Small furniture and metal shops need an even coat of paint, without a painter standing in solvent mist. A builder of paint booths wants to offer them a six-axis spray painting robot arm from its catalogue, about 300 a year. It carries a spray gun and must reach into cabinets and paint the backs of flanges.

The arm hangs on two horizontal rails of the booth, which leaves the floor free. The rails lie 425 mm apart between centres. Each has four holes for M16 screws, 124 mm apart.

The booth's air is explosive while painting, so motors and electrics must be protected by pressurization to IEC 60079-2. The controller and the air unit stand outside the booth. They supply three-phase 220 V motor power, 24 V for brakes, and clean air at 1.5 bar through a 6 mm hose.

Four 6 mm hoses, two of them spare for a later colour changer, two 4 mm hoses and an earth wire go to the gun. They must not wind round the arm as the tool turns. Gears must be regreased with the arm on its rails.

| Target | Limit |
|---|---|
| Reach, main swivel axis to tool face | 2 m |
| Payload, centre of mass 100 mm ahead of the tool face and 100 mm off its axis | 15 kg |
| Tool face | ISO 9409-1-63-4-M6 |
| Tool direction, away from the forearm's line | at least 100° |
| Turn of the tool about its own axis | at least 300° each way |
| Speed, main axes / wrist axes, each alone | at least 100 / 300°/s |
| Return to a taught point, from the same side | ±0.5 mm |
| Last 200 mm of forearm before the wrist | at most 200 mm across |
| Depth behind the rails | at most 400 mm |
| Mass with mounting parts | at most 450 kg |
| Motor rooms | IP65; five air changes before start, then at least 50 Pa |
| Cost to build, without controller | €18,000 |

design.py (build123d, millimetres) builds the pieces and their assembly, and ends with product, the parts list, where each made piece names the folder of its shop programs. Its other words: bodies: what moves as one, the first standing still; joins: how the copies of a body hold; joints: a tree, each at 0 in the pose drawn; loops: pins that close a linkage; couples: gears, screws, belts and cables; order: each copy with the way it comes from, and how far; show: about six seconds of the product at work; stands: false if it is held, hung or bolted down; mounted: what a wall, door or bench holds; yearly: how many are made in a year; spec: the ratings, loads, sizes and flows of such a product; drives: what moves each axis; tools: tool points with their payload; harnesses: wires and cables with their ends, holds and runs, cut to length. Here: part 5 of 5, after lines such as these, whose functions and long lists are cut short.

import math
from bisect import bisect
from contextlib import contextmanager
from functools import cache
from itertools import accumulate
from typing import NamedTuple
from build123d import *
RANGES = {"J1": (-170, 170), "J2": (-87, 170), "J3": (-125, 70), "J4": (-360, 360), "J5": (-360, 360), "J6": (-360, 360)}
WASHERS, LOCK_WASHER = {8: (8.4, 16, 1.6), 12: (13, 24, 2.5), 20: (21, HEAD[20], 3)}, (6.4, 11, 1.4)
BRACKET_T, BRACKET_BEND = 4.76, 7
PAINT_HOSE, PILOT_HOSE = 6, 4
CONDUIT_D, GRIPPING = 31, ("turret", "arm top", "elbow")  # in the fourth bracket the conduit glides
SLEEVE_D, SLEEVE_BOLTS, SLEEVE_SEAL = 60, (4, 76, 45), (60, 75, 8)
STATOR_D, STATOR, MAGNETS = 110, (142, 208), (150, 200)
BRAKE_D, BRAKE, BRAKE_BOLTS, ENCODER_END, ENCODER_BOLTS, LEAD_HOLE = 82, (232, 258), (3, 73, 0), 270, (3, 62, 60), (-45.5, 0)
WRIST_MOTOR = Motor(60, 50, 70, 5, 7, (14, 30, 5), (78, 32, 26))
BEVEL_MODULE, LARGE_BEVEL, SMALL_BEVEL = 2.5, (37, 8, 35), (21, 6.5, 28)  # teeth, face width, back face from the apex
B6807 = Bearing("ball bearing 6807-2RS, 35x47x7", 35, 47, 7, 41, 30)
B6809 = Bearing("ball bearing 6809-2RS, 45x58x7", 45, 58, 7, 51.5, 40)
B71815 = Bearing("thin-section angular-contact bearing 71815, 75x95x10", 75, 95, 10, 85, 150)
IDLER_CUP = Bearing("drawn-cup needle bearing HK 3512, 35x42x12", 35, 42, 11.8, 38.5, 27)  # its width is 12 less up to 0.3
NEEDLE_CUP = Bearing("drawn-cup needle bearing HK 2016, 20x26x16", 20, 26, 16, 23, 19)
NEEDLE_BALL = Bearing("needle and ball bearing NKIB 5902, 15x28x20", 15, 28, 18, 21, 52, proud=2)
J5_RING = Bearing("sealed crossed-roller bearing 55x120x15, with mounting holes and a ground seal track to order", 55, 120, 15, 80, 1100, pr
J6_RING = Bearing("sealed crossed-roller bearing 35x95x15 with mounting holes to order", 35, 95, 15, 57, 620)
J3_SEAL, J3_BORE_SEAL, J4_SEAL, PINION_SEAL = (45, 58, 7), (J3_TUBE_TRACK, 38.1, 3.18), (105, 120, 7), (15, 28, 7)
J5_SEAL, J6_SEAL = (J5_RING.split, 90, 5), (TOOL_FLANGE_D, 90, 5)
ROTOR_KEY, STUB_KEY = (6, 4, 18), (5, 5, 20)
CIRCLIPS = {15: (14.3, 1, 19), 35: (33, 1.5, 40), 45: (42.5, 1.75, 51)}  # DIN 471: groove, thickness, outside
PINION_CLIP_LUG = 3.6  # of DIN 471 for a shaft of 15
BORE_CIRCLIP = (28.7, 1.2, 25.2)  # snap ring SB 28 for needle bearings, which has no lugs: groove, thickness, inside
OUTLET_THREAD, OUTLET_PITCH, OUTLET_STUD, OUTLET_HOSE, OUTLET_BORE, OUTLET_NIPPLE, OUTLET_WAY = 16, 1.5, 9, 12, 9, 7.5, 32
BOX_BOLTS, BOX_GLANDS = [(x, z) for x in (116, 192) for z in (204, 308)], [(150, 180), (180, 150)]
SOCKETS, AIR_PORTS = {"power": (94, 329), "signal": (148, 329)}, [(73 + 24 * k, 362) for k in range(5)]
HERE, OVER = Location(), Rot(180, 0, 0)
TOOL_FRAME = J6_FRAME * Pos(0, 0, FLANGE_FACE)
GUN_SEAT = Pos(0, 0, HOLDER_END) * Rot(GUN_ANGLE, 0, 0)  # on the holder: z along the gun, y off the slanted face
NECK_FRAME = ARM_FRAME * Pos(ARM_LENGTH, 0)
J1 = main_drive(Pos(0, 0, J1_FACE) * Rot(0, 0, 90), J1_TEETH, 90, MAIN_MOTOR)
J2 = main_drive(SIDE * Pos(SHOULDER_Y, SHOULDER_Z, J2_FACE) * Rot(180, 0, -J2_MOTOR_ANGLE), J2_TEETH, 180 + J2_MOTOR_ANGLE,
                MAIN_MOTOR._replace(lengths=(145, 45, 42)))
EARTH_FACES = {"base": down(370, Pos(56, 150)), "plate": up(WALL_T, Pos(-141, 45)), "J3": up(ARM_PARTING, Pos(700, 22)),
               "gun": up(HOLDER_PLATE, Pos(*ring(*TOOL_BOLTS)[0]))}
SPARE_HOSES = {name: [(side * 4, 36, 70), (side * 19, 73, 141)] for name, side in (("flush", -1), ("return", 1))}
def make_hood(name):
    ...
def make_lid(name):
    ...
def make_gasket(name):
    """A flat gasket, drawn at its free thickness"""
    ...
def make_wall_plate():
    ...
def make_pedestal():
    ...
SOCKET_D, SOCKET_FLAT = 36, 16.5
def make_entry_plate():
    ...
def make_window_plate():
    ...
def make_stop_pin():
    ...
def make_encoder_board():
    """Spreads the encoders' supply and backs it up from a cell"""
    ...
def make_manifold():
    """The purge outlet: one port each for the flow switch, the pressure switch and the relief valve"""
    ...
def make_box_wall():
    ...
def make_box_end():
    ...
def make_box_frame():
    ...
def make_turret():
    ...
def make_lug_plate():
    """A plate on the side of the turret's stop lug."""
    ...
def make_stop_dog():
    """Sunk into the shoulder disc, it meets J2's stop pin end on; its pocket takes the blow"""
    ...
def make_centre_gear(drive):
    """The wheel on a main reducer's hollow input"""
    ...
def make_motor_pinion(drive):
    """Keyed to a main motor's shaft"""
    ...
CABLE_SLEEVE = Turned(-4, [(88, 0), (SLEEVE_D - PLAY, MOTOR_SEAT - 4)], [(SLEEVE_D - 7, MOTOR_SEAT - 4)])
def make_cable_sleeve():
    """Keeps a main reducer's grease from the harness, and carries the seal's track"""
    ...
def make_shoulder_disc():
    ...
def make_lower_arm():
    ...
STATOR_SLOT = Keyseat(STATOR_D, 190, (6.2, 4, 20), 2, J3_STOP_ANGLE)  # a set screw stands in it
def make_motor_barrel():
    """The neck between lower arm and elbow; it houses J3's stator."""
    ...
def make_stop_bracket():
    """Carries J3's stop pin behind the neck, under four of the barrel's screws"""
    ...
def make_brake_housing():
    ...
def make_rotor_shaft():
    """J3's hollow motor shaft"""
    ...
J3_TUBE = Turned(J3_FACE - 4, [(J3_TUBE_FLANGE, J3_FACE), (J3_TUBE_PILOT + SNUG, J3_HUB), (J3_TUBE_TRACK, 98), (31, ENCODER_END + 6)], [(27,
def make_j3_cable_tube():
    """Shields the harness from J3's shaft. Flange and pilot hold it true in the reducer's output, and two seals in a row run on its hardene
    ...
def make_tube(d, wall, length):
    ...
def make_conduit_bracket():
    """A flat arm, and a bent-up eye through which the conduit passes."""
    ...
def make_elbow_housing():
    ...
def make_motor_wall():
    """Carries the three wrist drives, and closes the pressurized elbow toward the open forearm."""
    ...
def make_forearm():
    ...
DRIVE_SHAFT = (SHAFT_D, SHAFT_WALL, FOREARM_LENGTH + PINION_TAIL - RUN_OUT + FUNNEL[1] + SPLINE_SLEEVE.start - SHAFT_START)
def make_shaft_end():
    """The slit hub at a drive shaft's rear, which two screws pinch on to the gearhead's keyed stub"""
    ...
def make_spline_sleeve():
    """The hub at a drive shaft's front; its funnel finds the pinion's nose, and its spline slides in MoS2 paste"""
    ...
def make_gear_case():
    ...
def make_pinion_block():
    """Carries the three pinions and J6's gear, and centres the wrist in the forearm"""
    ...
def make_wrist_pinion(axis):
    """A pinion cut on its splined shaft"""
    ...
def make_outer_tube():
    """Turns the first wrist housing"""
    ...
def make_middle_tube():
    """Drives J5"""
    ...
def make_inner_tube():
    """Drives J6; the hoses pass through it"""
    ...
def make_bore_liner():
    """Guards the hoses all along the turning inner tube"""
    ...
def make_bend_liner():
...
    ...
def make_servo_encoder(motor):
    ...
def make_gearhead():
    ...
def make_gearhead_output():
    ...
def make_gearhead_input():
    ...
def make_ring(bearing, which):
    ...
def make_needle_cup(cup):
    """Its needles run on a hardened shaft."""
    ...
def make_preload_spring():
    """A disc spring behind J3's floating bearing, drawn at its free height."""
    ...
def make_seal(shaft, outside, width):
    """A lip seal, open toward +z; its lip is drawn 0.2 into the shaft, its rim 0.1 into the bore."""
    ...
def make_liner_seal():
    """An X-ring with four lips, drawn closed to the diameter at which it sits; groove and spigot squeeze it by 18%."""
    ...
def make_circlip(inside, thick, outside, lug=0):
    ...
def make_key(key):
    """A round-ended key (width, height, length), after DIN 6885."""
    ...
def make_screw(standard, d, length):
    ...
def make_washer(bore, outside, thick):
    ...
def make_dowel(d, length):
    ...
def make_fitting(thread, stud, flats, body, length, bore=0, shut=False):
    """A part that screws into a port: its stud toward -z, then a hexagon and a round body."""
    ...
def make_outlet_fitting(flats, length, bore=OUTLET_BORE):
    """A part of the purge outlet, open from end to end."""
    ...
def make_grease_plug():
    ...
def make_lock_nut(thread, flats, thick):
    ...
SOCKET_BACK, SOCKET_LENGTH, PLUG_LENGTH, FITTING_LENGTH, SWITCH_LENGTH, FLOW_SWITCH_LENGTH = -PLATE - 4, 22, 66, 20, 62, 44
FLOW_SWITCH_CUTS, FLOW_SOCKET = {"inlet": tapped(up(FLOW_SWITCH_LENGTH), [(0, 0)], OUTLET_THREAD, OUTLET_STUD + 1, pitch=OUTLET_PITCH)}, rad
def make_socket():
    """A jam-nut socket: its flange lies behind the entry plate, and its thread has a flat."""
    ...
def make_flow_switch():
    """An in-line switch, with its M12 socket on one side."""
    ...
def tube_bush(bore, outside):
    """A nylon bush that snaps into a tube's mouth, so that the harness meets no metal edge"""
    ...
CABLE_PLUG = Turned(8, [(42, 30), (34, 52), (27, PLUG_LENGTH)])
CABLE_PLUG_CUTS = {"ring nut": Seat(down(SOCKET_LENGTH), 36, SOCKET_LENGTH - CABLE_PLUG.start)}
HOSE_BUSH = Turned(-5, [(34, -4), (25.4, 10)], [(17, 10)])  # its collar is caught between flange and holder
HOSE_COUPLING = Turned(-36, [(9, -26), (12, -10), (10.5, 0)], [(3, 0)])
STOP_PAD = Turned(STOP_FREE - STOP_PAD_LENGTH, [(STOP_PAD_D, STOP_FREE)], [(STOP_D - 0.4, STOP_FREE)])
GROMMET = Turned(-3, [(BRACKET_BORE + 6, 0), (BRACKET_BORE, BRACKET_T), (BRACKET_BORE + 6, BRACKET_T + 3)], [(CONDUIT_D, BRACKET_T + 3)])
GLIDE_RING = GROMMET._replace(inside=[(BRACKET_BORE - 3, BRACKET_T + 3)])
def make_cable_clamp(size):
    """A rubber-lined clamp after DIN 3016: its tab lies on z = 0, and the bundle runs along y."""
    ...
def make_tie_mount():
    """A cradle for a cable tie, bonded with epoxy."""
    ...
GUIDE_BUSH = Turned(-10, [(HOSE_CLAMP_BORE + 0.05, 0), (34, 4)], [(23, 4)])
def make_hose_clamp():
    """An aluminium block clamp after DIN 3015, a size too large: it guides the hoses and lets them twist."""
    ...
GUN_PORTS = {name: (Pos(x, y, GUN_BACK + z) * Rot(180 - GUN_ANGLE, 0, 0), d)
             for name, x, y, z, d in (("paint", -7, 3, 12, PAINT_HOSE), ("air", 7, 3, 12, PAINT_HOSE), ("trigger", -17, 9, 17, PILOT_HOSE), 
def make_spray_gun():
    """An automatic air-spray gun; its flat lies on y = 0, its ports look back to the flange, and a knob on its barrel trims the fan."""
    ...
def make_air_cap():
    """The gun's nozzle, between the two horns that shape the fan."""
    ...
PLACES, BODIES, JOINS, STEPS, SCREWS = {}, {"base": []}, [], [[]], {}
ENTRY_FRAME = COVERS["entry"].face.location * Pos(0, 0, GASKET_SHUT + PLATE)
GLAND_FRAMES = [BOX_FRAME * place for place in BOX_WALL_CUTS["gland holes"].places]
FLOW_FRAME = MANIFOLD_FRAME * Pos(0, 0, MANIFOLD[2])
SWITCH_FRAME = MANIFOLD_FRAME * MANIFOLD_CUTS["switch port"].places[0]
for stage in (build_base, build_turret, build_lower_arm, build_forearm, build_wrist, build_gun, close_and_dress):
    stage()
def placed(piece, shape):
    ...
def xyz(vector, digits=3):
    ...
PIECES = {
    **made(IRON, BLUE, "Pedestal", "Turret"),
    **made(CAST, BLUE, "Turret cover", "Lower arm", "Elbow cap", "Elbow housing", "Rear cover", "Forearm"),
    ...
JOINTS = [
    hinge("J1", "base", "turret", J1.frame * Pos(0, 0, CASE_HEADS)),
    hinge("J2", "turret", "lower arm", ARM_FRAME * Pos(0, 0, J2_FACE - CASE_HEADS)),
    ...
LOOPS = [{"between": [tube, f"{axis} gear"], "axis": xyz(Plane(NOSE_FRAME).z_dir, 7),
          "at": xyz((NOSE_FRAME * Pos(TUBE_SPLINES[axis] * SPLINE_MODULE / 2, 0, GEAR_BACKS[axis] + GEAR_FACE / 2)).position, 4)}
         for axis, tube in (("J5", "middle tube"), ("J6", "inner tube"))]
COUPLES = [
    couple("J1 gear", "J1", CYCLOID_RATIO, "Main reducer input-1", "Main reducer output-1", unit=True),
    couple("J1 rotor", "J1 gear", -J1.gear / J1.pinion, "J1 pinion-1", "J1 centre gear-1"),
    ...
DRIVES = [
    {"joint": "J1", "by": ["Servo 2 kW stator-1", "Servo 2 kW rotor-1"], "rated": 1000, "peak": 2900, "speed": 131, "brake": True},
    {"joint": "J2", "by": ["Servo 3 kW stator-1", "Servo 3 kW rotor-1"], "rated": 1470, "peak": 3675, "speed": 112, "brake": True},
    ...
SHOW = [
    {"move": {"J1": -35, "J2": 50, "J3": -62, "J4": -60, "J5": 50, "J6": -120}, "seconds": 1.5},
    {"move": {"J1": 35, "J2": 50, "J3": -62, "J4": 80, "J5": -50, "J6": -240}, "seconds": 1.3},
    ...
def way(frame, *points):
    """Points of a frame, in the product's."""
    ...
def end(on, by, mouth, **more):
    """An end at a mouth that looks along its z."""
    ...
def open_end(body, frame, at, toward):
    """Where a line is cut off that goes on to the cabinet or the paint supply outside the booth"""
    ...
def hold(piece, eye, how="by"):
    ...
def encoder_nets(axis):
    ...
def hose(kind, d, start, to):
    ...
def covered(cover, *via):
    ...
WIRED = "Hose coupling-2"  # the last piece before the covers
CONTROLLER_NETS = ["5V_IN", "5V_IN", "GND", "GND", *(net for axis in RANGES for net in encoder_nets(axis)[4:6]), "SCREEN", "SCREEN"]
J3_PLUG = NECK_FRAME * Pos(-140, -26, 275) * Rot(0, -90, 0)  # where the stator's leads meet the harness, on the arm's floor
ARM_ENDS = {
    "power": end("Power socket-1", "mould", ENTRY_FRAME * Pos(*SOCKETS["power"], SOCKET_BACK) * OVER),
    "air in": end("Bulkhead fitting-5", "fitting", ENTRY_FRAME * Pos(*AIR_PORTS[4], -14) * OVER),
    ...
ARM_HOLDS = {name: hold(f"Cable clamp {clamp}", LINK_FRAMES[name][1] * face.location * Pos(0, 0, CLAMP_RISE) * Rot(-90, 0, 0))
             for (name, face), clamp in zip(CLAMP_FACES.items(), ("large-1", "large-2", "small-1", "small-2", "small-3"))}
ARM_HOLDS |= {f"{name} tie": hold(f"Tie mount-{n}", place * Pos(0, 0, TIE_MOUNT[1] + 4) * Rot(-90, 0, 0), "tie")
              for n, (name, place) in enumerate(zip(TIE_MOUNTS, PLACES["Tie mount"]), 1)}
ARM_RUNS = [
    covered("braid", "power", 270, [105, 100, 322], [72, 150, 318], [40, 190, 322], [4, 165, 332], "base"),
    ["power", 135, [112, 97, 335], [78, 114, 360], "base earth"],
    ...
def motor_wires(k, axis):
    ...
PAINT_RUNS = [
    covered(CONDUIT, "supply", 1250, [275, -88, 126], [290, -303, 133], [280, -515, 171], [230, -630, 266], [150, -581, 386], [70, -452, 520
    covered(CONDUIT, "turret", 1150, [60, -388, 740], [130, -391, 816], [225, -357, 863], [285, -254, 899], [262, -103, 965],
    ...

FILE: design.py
# Supply rails, all from the controller's cabinet outside the booth:
#   220 V three-phase from six servo drives, through the power socket: J1 9 A, J2 13 A, J3 6.5 A, J4 to J6 2.6 A each (peaks 3 x), each with its earth
#   24 V from each drive's brake output, through the power socket: J1 and J2 0.8 A, J3 0.5 A, J4 to J6 0.3 A each
#   5 V, 0.6 A, through the signal socket and the encoder board's fuse, to six absolute encoders; each has its RS-485 pair to its drive
#   3.6 V from the board's lithium cell, behind a diode and a resistor, keeps their turn counts; a spare cell is plugged in beside it while it is changed
# Each encoder cable's screen joins its encoder's case to the board's screws, and so to the pedestal, and goes on through the signal socket.
# Flow switch and pressure switch reach the purge monitor through Zener barriers. It closes the drives' contactor only after the flow has stood for 5 minutes;
# lost pressure and the stop buttons on cabinet and pendant open it, and the brakes close.
THERMISTOR = [("J3_PTC+", 4, "0.2 mm2 PTFE flex yellow"), ("J3_PTC-", 5, "0.2 mm2 PTFE flex grey")]
HARNESSES = [
    {"name": "Arm", "after": WIRED, "ends": ARM_ENDS, "holds": ARM_HOLDS, "runs": ARM_RUNS,
     "wires": [wire for k, axis in enumerate(RANGES) for wire in motor_wires(k, axis)] + [["PE", "power.37", "base earth.1", "2.5 mm2 PTFE flex green-yellow", 0]]
     + [[net, f"power.{34 + pin}", f"J3 motor.{pin}", wire, 0.002] for net, pin, wire in THERMISTOR],
     "cables": [hose("PU hose", 6, "air in", "air out"),
                *({"kind": "3x2x0.14 screened robot cable", "d": 5, "from": f"{axis} header", "to": f"{axis} encoder",
                   "cores": [[net, str(pin), str(pin), colour, 0.1]
                             for pin, (net, colour) in enumerate(zip(encoder_nets(axis), ("red", "black", "orange", "grey", "blue", "white", "green")), 1)]}
                  for axis in RANGES)]},
    {"name": "Stator leads", "after": WIRED,
     "ends": {"stator": end("J3 stator-1", "lead", NECK_FRAME * Pos(*LEAD_HOLE, STATOR[1]), pitch=1.9),
              "plug": end("Lower arm-1", "Mini-Fit 2x3", J3_PLUG * OVER, mates="Arm.J3 motor", fitted_in_place=True)},
     "runs": [covered("sleeve", "stator", 185, *way(NECK_FRAME, (*LEAD_HOLE, 235), (*LEAD_HOLE, 275), (-62, -8, 298), (-95, -22, 288)), "plug")],
     "wires": [[net, f"stator.{n}", f"plug.{n}", *wire] for n, (net, _, _, *wire) in enumerate(motor_wires(2, "J3")[:3], 1)]
     + [[net, f"stator.{pin}", f"plug.{pin}", wire, 0.002] for net, pin, wire in THERMISTOR]},
    {"name": "Signal", "after": WIRED,
     "ends": {"socket": end("Signal socket-1", "mould", ENTRY_FRAME * Pos(*SOCKETS["signal"], SOCKET_BACK) * OVER), "board": {"board": "Encoder board-1", "ref": "J7"}},
     "runs": [["socket", 290, [100, 150, 310], [0, 160, 302], [-62, 170, 320], "board"]],
     "cables": [{"kind": "8x2x0.14 screened cable", "d": 7, "from": "socket", "to": "board",
                 "cores": [[net, str(pin), str(pin), colour, 0.3 if pin < 5 else 0.02]
                           for pin, (net, colour) in enumerate(zip(CONTROLLER_NETS, ["red", "red", "black", "black", *["blue", "white"] * 6, "green"]), 1)]}]},
    {"name": "Purge supply",
     "ends": {"robot": end("Bulkhead fitting-5", "fitting", ENTRY_FRAME * Pos(*AIR_PORTS[4], FITTING_LENGTH + 14)),
              "air unit": open_end("base", HERE, (284, -46, 12), (284, -36, 95))},
     "runs": [["robot", 640, [275, 190, 330], [304, 230, 230], [312, 155, 165], [297, 28, 140], [284, -36, 95], "air unit"]],
     "cables": [hose("white PU hose", 6, "robot", "air unit")]},
    {"name": "Purge outlet", "after": WIRED,
     "ends": {name: end(f"Air fitting-{n}", "fitting", PLACES["Air fitting"][n - 1] * Pos(0, 0, FITTING_LENGTH))
              for n, name in enumerate(("pedestal", "manifold"), 1)},
     "runs": [["pedestal", 250, "manifold"]], "cables": [hose(f"PU hose {OUTLET_HOSE}x{OUTLET_BORE}", OUTLET_HOSE, "pedestal", "manifold")]},
    *({"name": f"{name} switch", "after": WIRED,
       "ends": {"switch": end(f"{name} switch-1", "M12 4", mouth, fitted_in_place=True, keyed="numbered sleeve"),
                "barrier": open_end("base", HERE, (x - 120, 735, z - 10), (x - 110, 735, z - 10))},
       "holds": {"gland": hold(f"Cable gland-{n}", GLAND_FRAMES[n - 1] * Pos(0, 0, 12))},
       "runs": [["switch", *inside, [x, 580, z + 5], "gland", 160, [x - 20, 722, z - 4], "barrier"]],
       "cables": [{"kind": "2x0.5 screened cable", "d": 6.2, "from": "switch", "to": "barrier",
                   "cores": [[f"{name.upper()}_OK", "1", "1", "brown", 0.01], [f"{name.upper()}_RETURN", "4", "2", "blue", 0.01]]}]}
      for n, (x, z), name, mouth, inside in zip((1, 2), BOX_GLANDS, ("Pressure", "Flow"), (SWITCH_FRAME * Pos(0, 0, SWITCH_LENGTH), FLOW_FRAME * FLOW_SOCKET.location),
                                                ([415, [90, 600, 385], [140, 530, 300]], [420, [100, 560, 335], [170, 500, 250]]))),
    *({"name": f"Cabinet {name}",
       "ends": {"robot": end(f"{name.title()} socket-1", "M40", ENTRY_FRAME * Pos(*SOCKETS[name], PLUG_LENGTH), drawn=f"{name.title()} plug-1", keyed="coding"),
                "cabinet": open_end("base", HERE, *points[:-3:-1])},
       "runs": [["robot", length, *points[:-1], "cabinet"]], "cables": [{"kind": f"ready-made {name} cable, light grey", "d": 20, "from": "robot", "to": "cabinet"}]}
      for name, length, points in (("power", 560, [[290, 125, 300], [335, 153, 229], [345, 77, 185], [330, -36, 160], [325, -75, 90], [325, -80, 12]]),
                                   ("signal", 590, [[285, 185, 300], [320, 218, 222], [330, 141, 168], [315, 14, 145], [302, -50, 95], [302, -62, 12]]))),
    {"name": "Paint and air",
     "ends": {"supply": open_end("base", HERE, (250, 20, 70), (256, -20, 96)),
              **{name: end(f"Hose coupling-{n}", "fitting", PLACES["Hose coupling"][n - 1]) for n, name in enumerate(SPARE_HOSES, 1)},
              **{name: end("Spray gun-1", "fitting", TOOL_FRAME * GUN_SEAT * port * Pos(0, 0, FITTING_LENGTH)) for name, (port, _) in GUN_PORTS.items()},
              "gun earth": end("Earth lock washer-4", "ring M6", TOOL_FRAME * EARTH_FACES["gun"].location * Pos(0, 0, LOCK_WASHER[2]) * Rot(0, 0, -35) * Rot(0, -90, 0))},
     "holds": {**{name: hold(f"Conduit grommet-{n}", eye * Pos(0, 0, BRACKET_T / 2)) for n, (name, eye) in enumerate(zip(GRIPPING, PLACES["Conduit grommet"]), 1)},
               "holder": hold("Hose bush-1", TOOL_FRAME * Pos(0, 0, 3))},
     "runs": PAINT_RUNS,
     "wires": [["PE", "supply.1", "gun earth.1", "1.5 mm2 PTFE flex green-yellow", 0]],  # bonds gun and wrist to the booth's earth
     "cables": [*(hose("red nylon hose", d, "supply", name) for name, (_, d) in GUN_PORTS.items()),
                *(hose("red nylon hose", PAINT_HOSE, "supply", name) for name in SPARE_HOSES)]},
]
# Purge air enters at the elbow, flows back through every motor room, and leaves the pedestal for the purge box. The air unit is set to 1.5 bar, of which the
# 6x4 feed hose and the diffuser take nearly all, and so meter 60 l/min: in 5 minutes, over five times the rooms' 45 l. The rooms then stand under 50 mbar: 20 lift
# the relief valve, the outlet loses 8, and the rest is spare for flow switch and spark trap. Afterwards 10 mbar are held, with the valve shut.
PURGE = {"of": "air", "bar": 0.05, "in": way(PLACES["Purge diffuser"][0], (0, 0, FITTING_LENGTH + 4))[0],
         "out": way(PLACES["Air fitting"][0], (0, 0, FITTING_LENGTH - 2))[0], "bore": OUTLET_NIPPLE}

if __name__ == "__main__":
    assembly = Compound(children=[
        *placed("Wall plate", make_wall_plate()),  # Wall plate
        *placed("Pedestal", make_pedestal()),  # Pedestal
        *placed("Dowel 10x20", make_dowel(10, 20)),  # Dowel 10x20
        *placed("Hexagon screw M8x10", make_screw("ISO4017", 8, 10)),  # Hexagon screw M8x10
        *placed("Stop pin", make_stop_pin()),  # Stop pin
        *placed("Stop pad", make_turned(STOP_PAD)),  # Stop pad
        *placed("Air fitting", make_outlet_fitting(21, FITTING_LENGTH, OUTLET_NIPPLE)),  # Air fitting
        *placed("Encoder board", make_encoder_board()),  # Encoder board
        *placed("Screw M3x8", make_screw("ISO4762", 3, 8)),  # Screw M3x8
        *placed("Cable clamp large", make_cable_clamp("large")),  # Cable clamp large
        *placed("Screw M6x12", make_screw("ISO4762", 6, 12)),  # Screw M6x12
        *placed("Earth lock washer", make_washer(*LOCK_WASHER)),  # Earth lock washer
        *placed("Washer M20", make_washer(*WASHERS[20])),  # Washer M20
        *placed("Hexagon screw M20x55", make_screw("ISO4017", 20, 55)),  # Hexagon screw M20x55
        *placed("Box wall", make_box_wall()),  # Box wall
        *placed("Box end", make_box_end()),  # Box end
        *placed("Box frame", make_box_frame()),  # Box frame
        *placed("Manifold", make_manifold()),  # Manifold
        *placed("Pressure switch", make_fitting(10, 8, 24, 23, SWITCH_LENGTH)),  # Pressure switch
        *placed("Flow switch", make_flow_switch()),  # Flow switch
        *placed("Relief valve", make_outlet_fitting(24, 44)),  # Relief valve
        *placed("Cable gland", make_fitting(12, 8, 15, 14.5, 22, 6.5)),  # Cable gland
        *placed("Gland nut", make_lock_nut(12, 17, 4)),  # Gland nut
        *placed("Screw M8x14", make_screw("ISO4762", 8, 14)),  # Screw M8x14
        *placed("Entry plate gasket", make_gasket("entry")),  # Entry plate gasket
        *placed("Entry plate", make_entry_plate()),  # Entry plate
        *placed("Screw M6x16", make_screw("ISO4762", 6, 16)),  # Screw M6x16
        *placed("Power socket", make_socket()),  # Power socket
        *placed("Signal socket", make_socket()),  # Signal socket
        *placed("Socket nut", make_lock_nut(SOCKET_D, 41, 6)),  # Socket nut
        *placed("Bulkhead fitting", make_fitting(10, 14, 14, 13, FITTING_LENGTH + 14, 6, shut=True)),  # Bulkhead fitting
        *placed("Turret", make_turret()),  # Turret
        *placed("Tie mount", make_tie_mount()),  # Tie mount
        *placed("Sleeve seal", make_seal(*SLEEVE_SEAL)),  # Sleeve seal
        *placed("Main reducer case", make_main_case()),  # Main reducer case
        *placed("Main reducer output", make_turned(MAIN_OUTPUT, MAIN_OUTPUT_CUTS)),  # Main reducer output
        *placed("Main reducer input", make_turned(MAIN_INPUT, MAIN_INPUT_CUTS)),  # Main reducer input
        *placed("Cable sleeve", make_cable_sleeve()),  # Cable sleeve
        *placed("Sleeve bush", make_turned(tube_bush(CABLE_SLEEVE.inside[0][0], SLEEVE_D))),  # Sleeve bush
        *placed("Screw M4x10", make_screw("ISO4762", 4, 10)),  # Screw M4x10
        *placed("J1 centre gear", make_centre_gear(J1)),  # J1 centre gear
        *placed("Screw M6x20", make_screw("ISO4762", 6, 20)),  # Screw M6x20
        *placed("Screw M10x40", make_screw("ISO4762", 10, 40)),  # Screw M10x40
        *placed("Servo 2 kW stator", make_servo_stator(J1.servo)),  # Servo 2 kW stator
        *placed("Servo 2 kW rotor", make_servo_rotor(J1.servo)),  # Servo 2 kW rotor
        *placed("Servo 2 kW brake", make_servo_brake(J1.servo)),  # Servo 2 kW brake
        *placed("Servo 2 kW encoder", make_servo_encoder(J1.servo)),  # Servo 2 kW encoder
        *placed("J1 pinion", make_motor_pinion(J1)),  # J1 pinion
        *placed("Set screw M5x6", make_screw("ISO4026", 5, 6)),  # Set screw M5x6
        *placed("Screw M8x25", make_screw("ISO4762", 8, 25)),  # Screw M8x25
        *placed("Grease plug", make_grease_plug()),  # Grease plug
        *placed("J2 centre gear", make_centre_gear(J2)),  # J2 centre gear
        *placed("Servo 3 kW stator", make_servo_stator(J2.servo)),  # Servo 3 kW stator
        *placed("Servo 3 kW rotor", make_servo_rotor(J2.servo)),  # Servo 3 kW rotor
        *placed("Servo 3 kW brake", make_servo_brake(J2.servo)),  # Servo 3 kW brake
        *placed("Servo 3 kW encoder", make_servo_encoder(J2.servo)),  # Servo 3 kW encoder
        *placed("J2 pinion", make_motor_pinion(J2)),  # J2 pinion
        *placed("Stop dog", make_stop_dog()),  # Stop dog
        *placed("Screw M8x30", make_screw("ISO4762", 8, 30)),  # Screw M8x30
        *placed("Screw M12x40", make_screw("ISO4762", 12, 40)),  # Screw M12x40
        *placed("Shoulder disc", make_shoulder_disc()),  # Shoulder disc

        *placed("Washer M12", make_washer(*WASHERS[12])),  # Washer M12
        *placed("Lower arm", make_lower_arm()),  # Lower arm
        *placed("Washer M8", make_washer(*WASHERS[8])),  # Washer M8
        *placed("Set screw M6x6", make_screw("ISO4026", 6, 6)),  # Set screw M6x6
        *placed("Motor barrel", make_motor_barrel()),  # Motor barrel
        *placed("J3 stator", make_turned(J3_STATOR, {"slot": STATOR_SLOT})),  # J3 stator
        *placed("Set screw M6x16", make_screw("ISO4026", 6, 16)),  # Set screw M6x16
        *placed("Dowel 8x60", make_dowel(8, 60)),  # Dowel 8x60
        *placed("Rotor shaft", make_rotor_shaft()),  # Rotor shaft
        *placed("Rotor bore seal", make_seal(*J3_BORE_SEAL)),  # Rotor bore seal
        *placed("J3 magnet ring", make_turned(J3_MAGNETS)),  # J3 magnet ring
        *placed("Bearing 6809 inner ring", make_ring(B6809, "inner")),  # Bearing 6809 inner ring
        *placed("Bearing 6809 outer ring", make_ring(B6809, "outer")),  # Bearing 6809 outer ring
        *placed("Preload spring", make_preload_spring()),  # Preload spring
        *placed("Brake housing", make_brake_housing()),  # Brake housing
        *placed("Rotor seal", make_seal(*J3_SEAL)),  # Rotor seal
        *placed("Key 6x4x18", make_key(ROTOR_KEY)),  # Key 6x4x18
        *placed("J3 brake", make_plugged(J3_BRAKE, J3_BRAKE_CUTS, BRAKE_SOCKET, "JST PH 2")),  # J3 brake
        *placed("J3 brake hub", make_keyed(J3_BRAKE_HUB)),  # J3 brake hub
        *placed("Screw M4x30", make_screw("ISO4762", 4, 30)),  # Screw M4x30
        *placed("J3 encoder", make_plugged(J3_ENCODER, J3_ENCODER_CUTS, ENCODER_SOCKET, "JST GH 7")),  # J3 encoder
        *placed("J3 encoder ring", make_turned(J3_ENCODER_RING)),  # J3 encoder ring
        *placed("Screw M3x16", make_screw("ISO4762", 3, 16)),  # Screw M3x16
        *placed("J3 reducer case", make_turned(J3_CASE, J3_CASE_CUTS)),  # J3 reducer case
        *placed("J3 reducer input", make_keyed(J3_INPUT)),  # J3 reducer input
        *placed("J3 reducer output", make_turned(J3_OUTPUT, J3_OUTPUT_CUTS)),  # J3 reducer output
        *placed("Stop bracket", make_stop_bracket()),  # Stop bracket
        *placed("Screw M8x60", make_screw("ISO4762", 8, 60)),  # Screw M8x60
        *placed("J3 cable tube", make_j3_cable_tube()),  # J3 cable tube
        *placed("Screw M3x10", make_screw("ISO4762", 3, 10)),  # Screw M3x10
        *placed("Tube bush", make_turned(tube_bush(J3_TUBE.inside[0][0], J3_TUBE.outside[-1][0]))),  # Tube bush
        *placed("Screw M8x70", make_screw("ISO4762", 8, 70)),  # Screw M8x70
        *placed("Cable clamp small", make_cable_clamp("small")),  # Cable clamp small
        *placed("Elbow housing", make_elbow_housing()),  # Elbow housing
        *placed("Dowel 6x14", make_dowel(6, 14)),  # Dowel 6x14
        *placed("Dowel 6x30", make_dowel(6, 30)),  # Dowel 6x30
        *placed("Motor wall", make_motor_wall()),  # Motor wall
        *placed("Purge diffuser", make_fitting(5, 5, 12, 11, FITTING_LENGTH)),  # Purge diffuser
        *placed("Gearhead 20 case", make_gearhead()),  # Gearhead 20 case
        *placed("Gearhead 20 output", make_gearhead_output()),  # Gearhead 20 output
        *placed("Gearhead 20 input", make_gearhead_input()),  # Gearhead 20 input
        *placed("Servo 400 W stator", make_servo_stator(WRIST_MOTOR)),  # Servo 400 W stator
        *placed("Servo 400 W rotor", make_servo_rotor(WRIST_MOTOR)),  # Servo 400 W rotor
        *placed("Servo 400 W brake", make_servo_brake(WRIST_MOTOR)),  # Servo 400 W brake
        *placed("Servo 400 W encoder", make_servo_encoder(WRIST_MOTOR)),  # Servo 400 W encoder
        *placed("Screw M5x16", make_screw("ISO4762", 5, 16)),  # Screw M5x16
        *placed("Gearhead 15 case", make_gearhead()),  # Gearhead 15 case
        *placed("Gearhead 15 output", make_gearhead_output()),  # Gearhead 15 output
        *placed("Gearhead 15 input", make_gearhead_input()),  # Gearhead 15 input
        *placed("Screw M5x20", make_screw("ISO4762", 5, 20)),  # Screw M5x20
        *placed("Drive shaft", make_tube(*DRIVE_SHAFT)),  # Drive shaft
        *placed("Shaft end", make_shaft_end()),  # Shaft end
        *placed("Spline sleeve", make_spline_sleeve()),  # Spline sleeve
        *placed("Forearm", make_forearm()),  # Forearm
        *placed("Screw M8x50", make_screw("ISO4762", 8, 50)),  # Screw M8x50
        *placed("Wrist housing", make_wrist_housing()),  # Wrist housing
        *placed("Knuckle", make_knuckle()),  # Knuckle
        *placed("Dowel 5x40", make_dowel(5, 40)),  # Dowel 5x40
        *placed("J5 bearing inner ring", make_ring(J5_RING, "inner")),  # J5 bearing inner ring
        *placed("J5 bearing outer ring", make_ring(J5_RING, "outer")),  # J5 bearing outer ring
        *placed("J5 seal cover", make_j5_seal_cover()),  # J5 seal cover
        *placed("J5 seal", make_seal(*J5_SEAL)),  # J5 seal
        *placed("Sunk screw M4x12", make_screw("ISO10642", 4, 12)),  # Sunk screw M4x12
        *placed("Sunk screw M4x30", make_screw("ISO10642", 4, 30)),  # Sunk screw M4x30
        *placed("Idler housing", make_idler_housing()),  # Idler housing
        *placed("Idler cup", make_needle_cup(IDLER_CUP)),  # Idler cup
        *placed("Thrust washer", make_washer(*THRUST_WASHER)),  # Thrust washer
        *placed("Bearing 6807 inner ring", make_ring(B6807, "inner")),  # Bearing 6807 inner ring
        *placed("Bearing 6807 outer ring", make_ring(B6807, "outer")),  # Bearing 6807 outer ring
        *placed("Idler tube", make_idler_tube()),  # Idler tube
        *placed("Small bevel", make_bevel(SMALL_BEVEL)),  # Small bevel
        *placed("Set screw M4x6", make_screw("ISO4026", 4, 6)),  # Set screw M4x6
        *placed("Bend liner", make_bend_liner()),  # Bend liner
        *placed("Liner seal", make_liner_seal()),  # Liner seal
        *placed("Large bevel", make_bevel(LARGE_BEVEL)),  # Large bevel
        *placed("Screw M4x40", make_screw("ISO4762", 4, 40)),  # Screw M4x40
        *placed("Tool flange", make_tool_flange()),  # Tool flange
        *placed("J6 bearing inner ring", make_ring(J6_RING, "inner")),  # J6 bearing inner ring
        *placed("J6 bearing outer ring", make_ring(J6_RING, "outer")),  # J6 bearing outer ring
        *placed("Screw M4x20", make_screw("ISO4762", 4, 20)),  # Screw M4x20
        *placed("Screw M4x16", make_screw("ISO4762", 4, 16)),  # Screw M4x16
        *placed("J6 seal cover", make_j6_seal_cover()),  # J6 seal cover
        *placed("J6 seal", make_seal(*J6_SEAL)),  # J6 seal
        *placed("Outer tube", make_outer_tube()),  # Outer tube
        *placed("Dowel 5x16", make_dowel(5, 16)),  # Dowel 5x16
        *placed("Middle tube", make_middle_tube()),  # Middle tube
        *placed("Inner tube", make_inner_tube()),  # Inner tube
        *placed("Wrist seal", make_seal(*J4_SEAL)),  # Wrist seal
        *placed("Bearing 71815 inner ring", make_ring(B71815, "inner")),  # Bearing 71815 inner ring
        *placed("Bearing 71815 outer ring", make_ring(B71815, "outer")),  # Bearing 71815 outer ring
        *placed("Gear case", make_gear_case()),  # Gear case
        *placed("J4 tube gear", make_tube_gear("J4")),  # J4 tube gear
        *placed("J5 tube gear", make_tube_gear("J5")),  # J5 tube gear
        *placed("Circlip 45", make_circlip(*CIRCLIPS[45])),  # Circlip 45
        *placed("Circlip 35", make_circlip(*CIRCLIPS[35])),  # Circlip 35
        *placed("J6 tube gear", make_tube_gear("J6")),  # J6 tube gear
        *placed("Pinion block", make_pinion_block()),  # Pinion block
        *placed("Needle cup", make_needle_cup(NEEDLE_CUP)),  # Needle cup
        *placed("Pinion bearing inner ring", make_ring(NEEDLE_BALL, "inner")),  # Pinion bearing inner ring
        *placed("Pinion bearing outer ring", make_ring(NEEDLE_BALL, "outer")),  # Pinion bearing outer ring
        *placed("J4 pinion", make_wrist_pinion("J4")),  # J4 pinion
        *placed("Circlip 15", make_circlip(*CIRCLIPS[15], PINION_CLIP_LUG)),  # Circlip 15
        *placed("Bore circlip 28", make_circlip(*BORE_CIRCLIP[::-1])),  # Bore circlip 28
        *placed("Pinion seal", make_seal(*PINION_SEAL)),  # Pinion seal
        *placed("J5 pinion", make_wrist_pinion("J5")),  # J5 pinion
        *placed("J6 pinion", make_wrist_pinion("J6")),  # J6 pinion
        *placed("Screw M6x40", make_screw("ISO4762", 6, 40)),  # Screw M6x40
        *placed("Bore liner", make_bore_liner()),  # Bore liner
        *placed("Sunk screw M6x20", make_screw("ISO10642", 6, 20)),  # Sunk screw M6x20
        *placed("Gun holder", make_gun_holder()),  # Gun holder
        *placed("Hose bush", make_turned(HOSE_BUSH)),  # Hose bush
        *placed("Screw M6x18", make_screw("ISO4762", 6, 18)),  # Screw M6x18
        *placed("Spray gun", make_spray_gun()),  # Spray gun
        *placed("Air cap", make_air_cap()),  # Air cap
        *placed("Screw M5x35", make_screw("ISO4762", 5, 35)),  # Screw M5x35
        *placed("Hose coupling", make_turned(HOSE_COUPLING)),  # Hose coupling
        *placed("Belly cover gasket", make_gasket("belly")),  # Belly cover gasket
        *placed("Belly cover", make_lid("belly")),  # Belly cover
        *placed("Box lid gasket", make_gasket("box")),  # Box lid gasket
        *placed("Box lid", make_lid("box")),  # Box lid
        *placed("Button screw M5x10", make_screw("ISO7380", 5, 10)),  # Button screw M5x10
        *placed("Turret cover gasket", make_gasket("turret")),  # Turret cover gasket
        *placed("Turret cover", make_hood("turret")),  # Turret cover
        *placed("Motor lid gasket", make_gasket("motor")),  # Motor lid gasket
        *placed("Motor lid", make_lid("motor")),  # Motor lid
        *placed("Button screw M6x16", make_screw("ISO7380", 6, 16)),  # Button screw M6x16
        *placed("Arm cover gasket", make_gasket("arm")),  # Arm cover gasket
        *placed("Arm cover", make_lid("arm")),  # Arm cover
        *placed("Sunk screw M5x16", make_screw("ISO10642", 5, 16)),  # Sunk screw M5x16
        *placed("Elbow cap gasket", make_gasket("cap")),  # Elbow cap gasket
        *placed("Elbow cap", make_hood("cap")),  # Elbow cap
        *placed("Screw M5x14", make_screw("ISO4762", 5, 14)),  # Screw M5x14
        *placed("Elbow lid gasket", make_gasket("elbow")),  # Elbow lid gasket
        *placed("Elbow lid", make_lid("elbow")),  # Elbow lid
        *placed("Rear cover gasket", make_gasket("rear")),  # Rear cover gasket
        *placed("Rear cover", make_hood("rear")),  # Rear cover
        *placed("Power plug", make_turned(CABLE_PLUG, CABLE_PLUG_CUTS)),  # Power plug
        *placed("Signal plug", make_turned(CABLE_PLUG, CABLE_PLUG_CUTS)),  # Signal plug
        *placed("Conduit bracket", make_conduit_bracket()),  # Conduit bracket
        *placed("Conduit grommet", make_turned(GROMMET)),  # Conduit grommet
        *placed("Screw M6x14", make_screw("ISO4762", 6, 14)),  # Screw M6x14
        *placed("Glide ring", make_turned(GLIDE_RING)),  # Glide ring
        *placed("Hose clamp", make_hose_clamp()),  # Hose clamp
        *placed("Guide bush", make_turned(GUIDE_BUSH)),  # Guide bush
        *placed("Hexagon screw M6x50", make_screw("ISO4017", 6, 50)),  # Hexagon screw M6x50
        *placed("Hexagon screw M6x10", make_screw("ISO4017", 6, 10)),  # Hexagon screw M6x10
        *placed("Window plate", make_window_plate()),  # Window plate
        *placed("Lug plate", make_lug_plate()),  # Lug plate
    ])

product = {
    "name": "Six-axis spray painting robot",
    "yearly": 300,
    "pieces": PIECES,
    "bodies": BODIES,
    "joins": JOINS,
    "joints": JOINTS,
    "loops": LOOPS,
    "couples": COUPLES,
    "drives": DRIVES,
    "tools": [{"on": "Tool flange-1", "at": xyz(TOOL_FRAME.position), "payload_kg": 15}],
    "harnesses": HARNESSES,
    "order": STEPS[0],
    "show": SHOW,
    "stands": False,
    "mounted": ["Wall plate-1"],
    # IP65 is that of the pressurized motor rooms and the sealed gear rooms; the forearm and the lined hose way are open
    "spec": {"grams": 385000, "ip": 65, "mates": [["Tool flange-1", "PCD 63"]], "flows": [PURGE]},
}
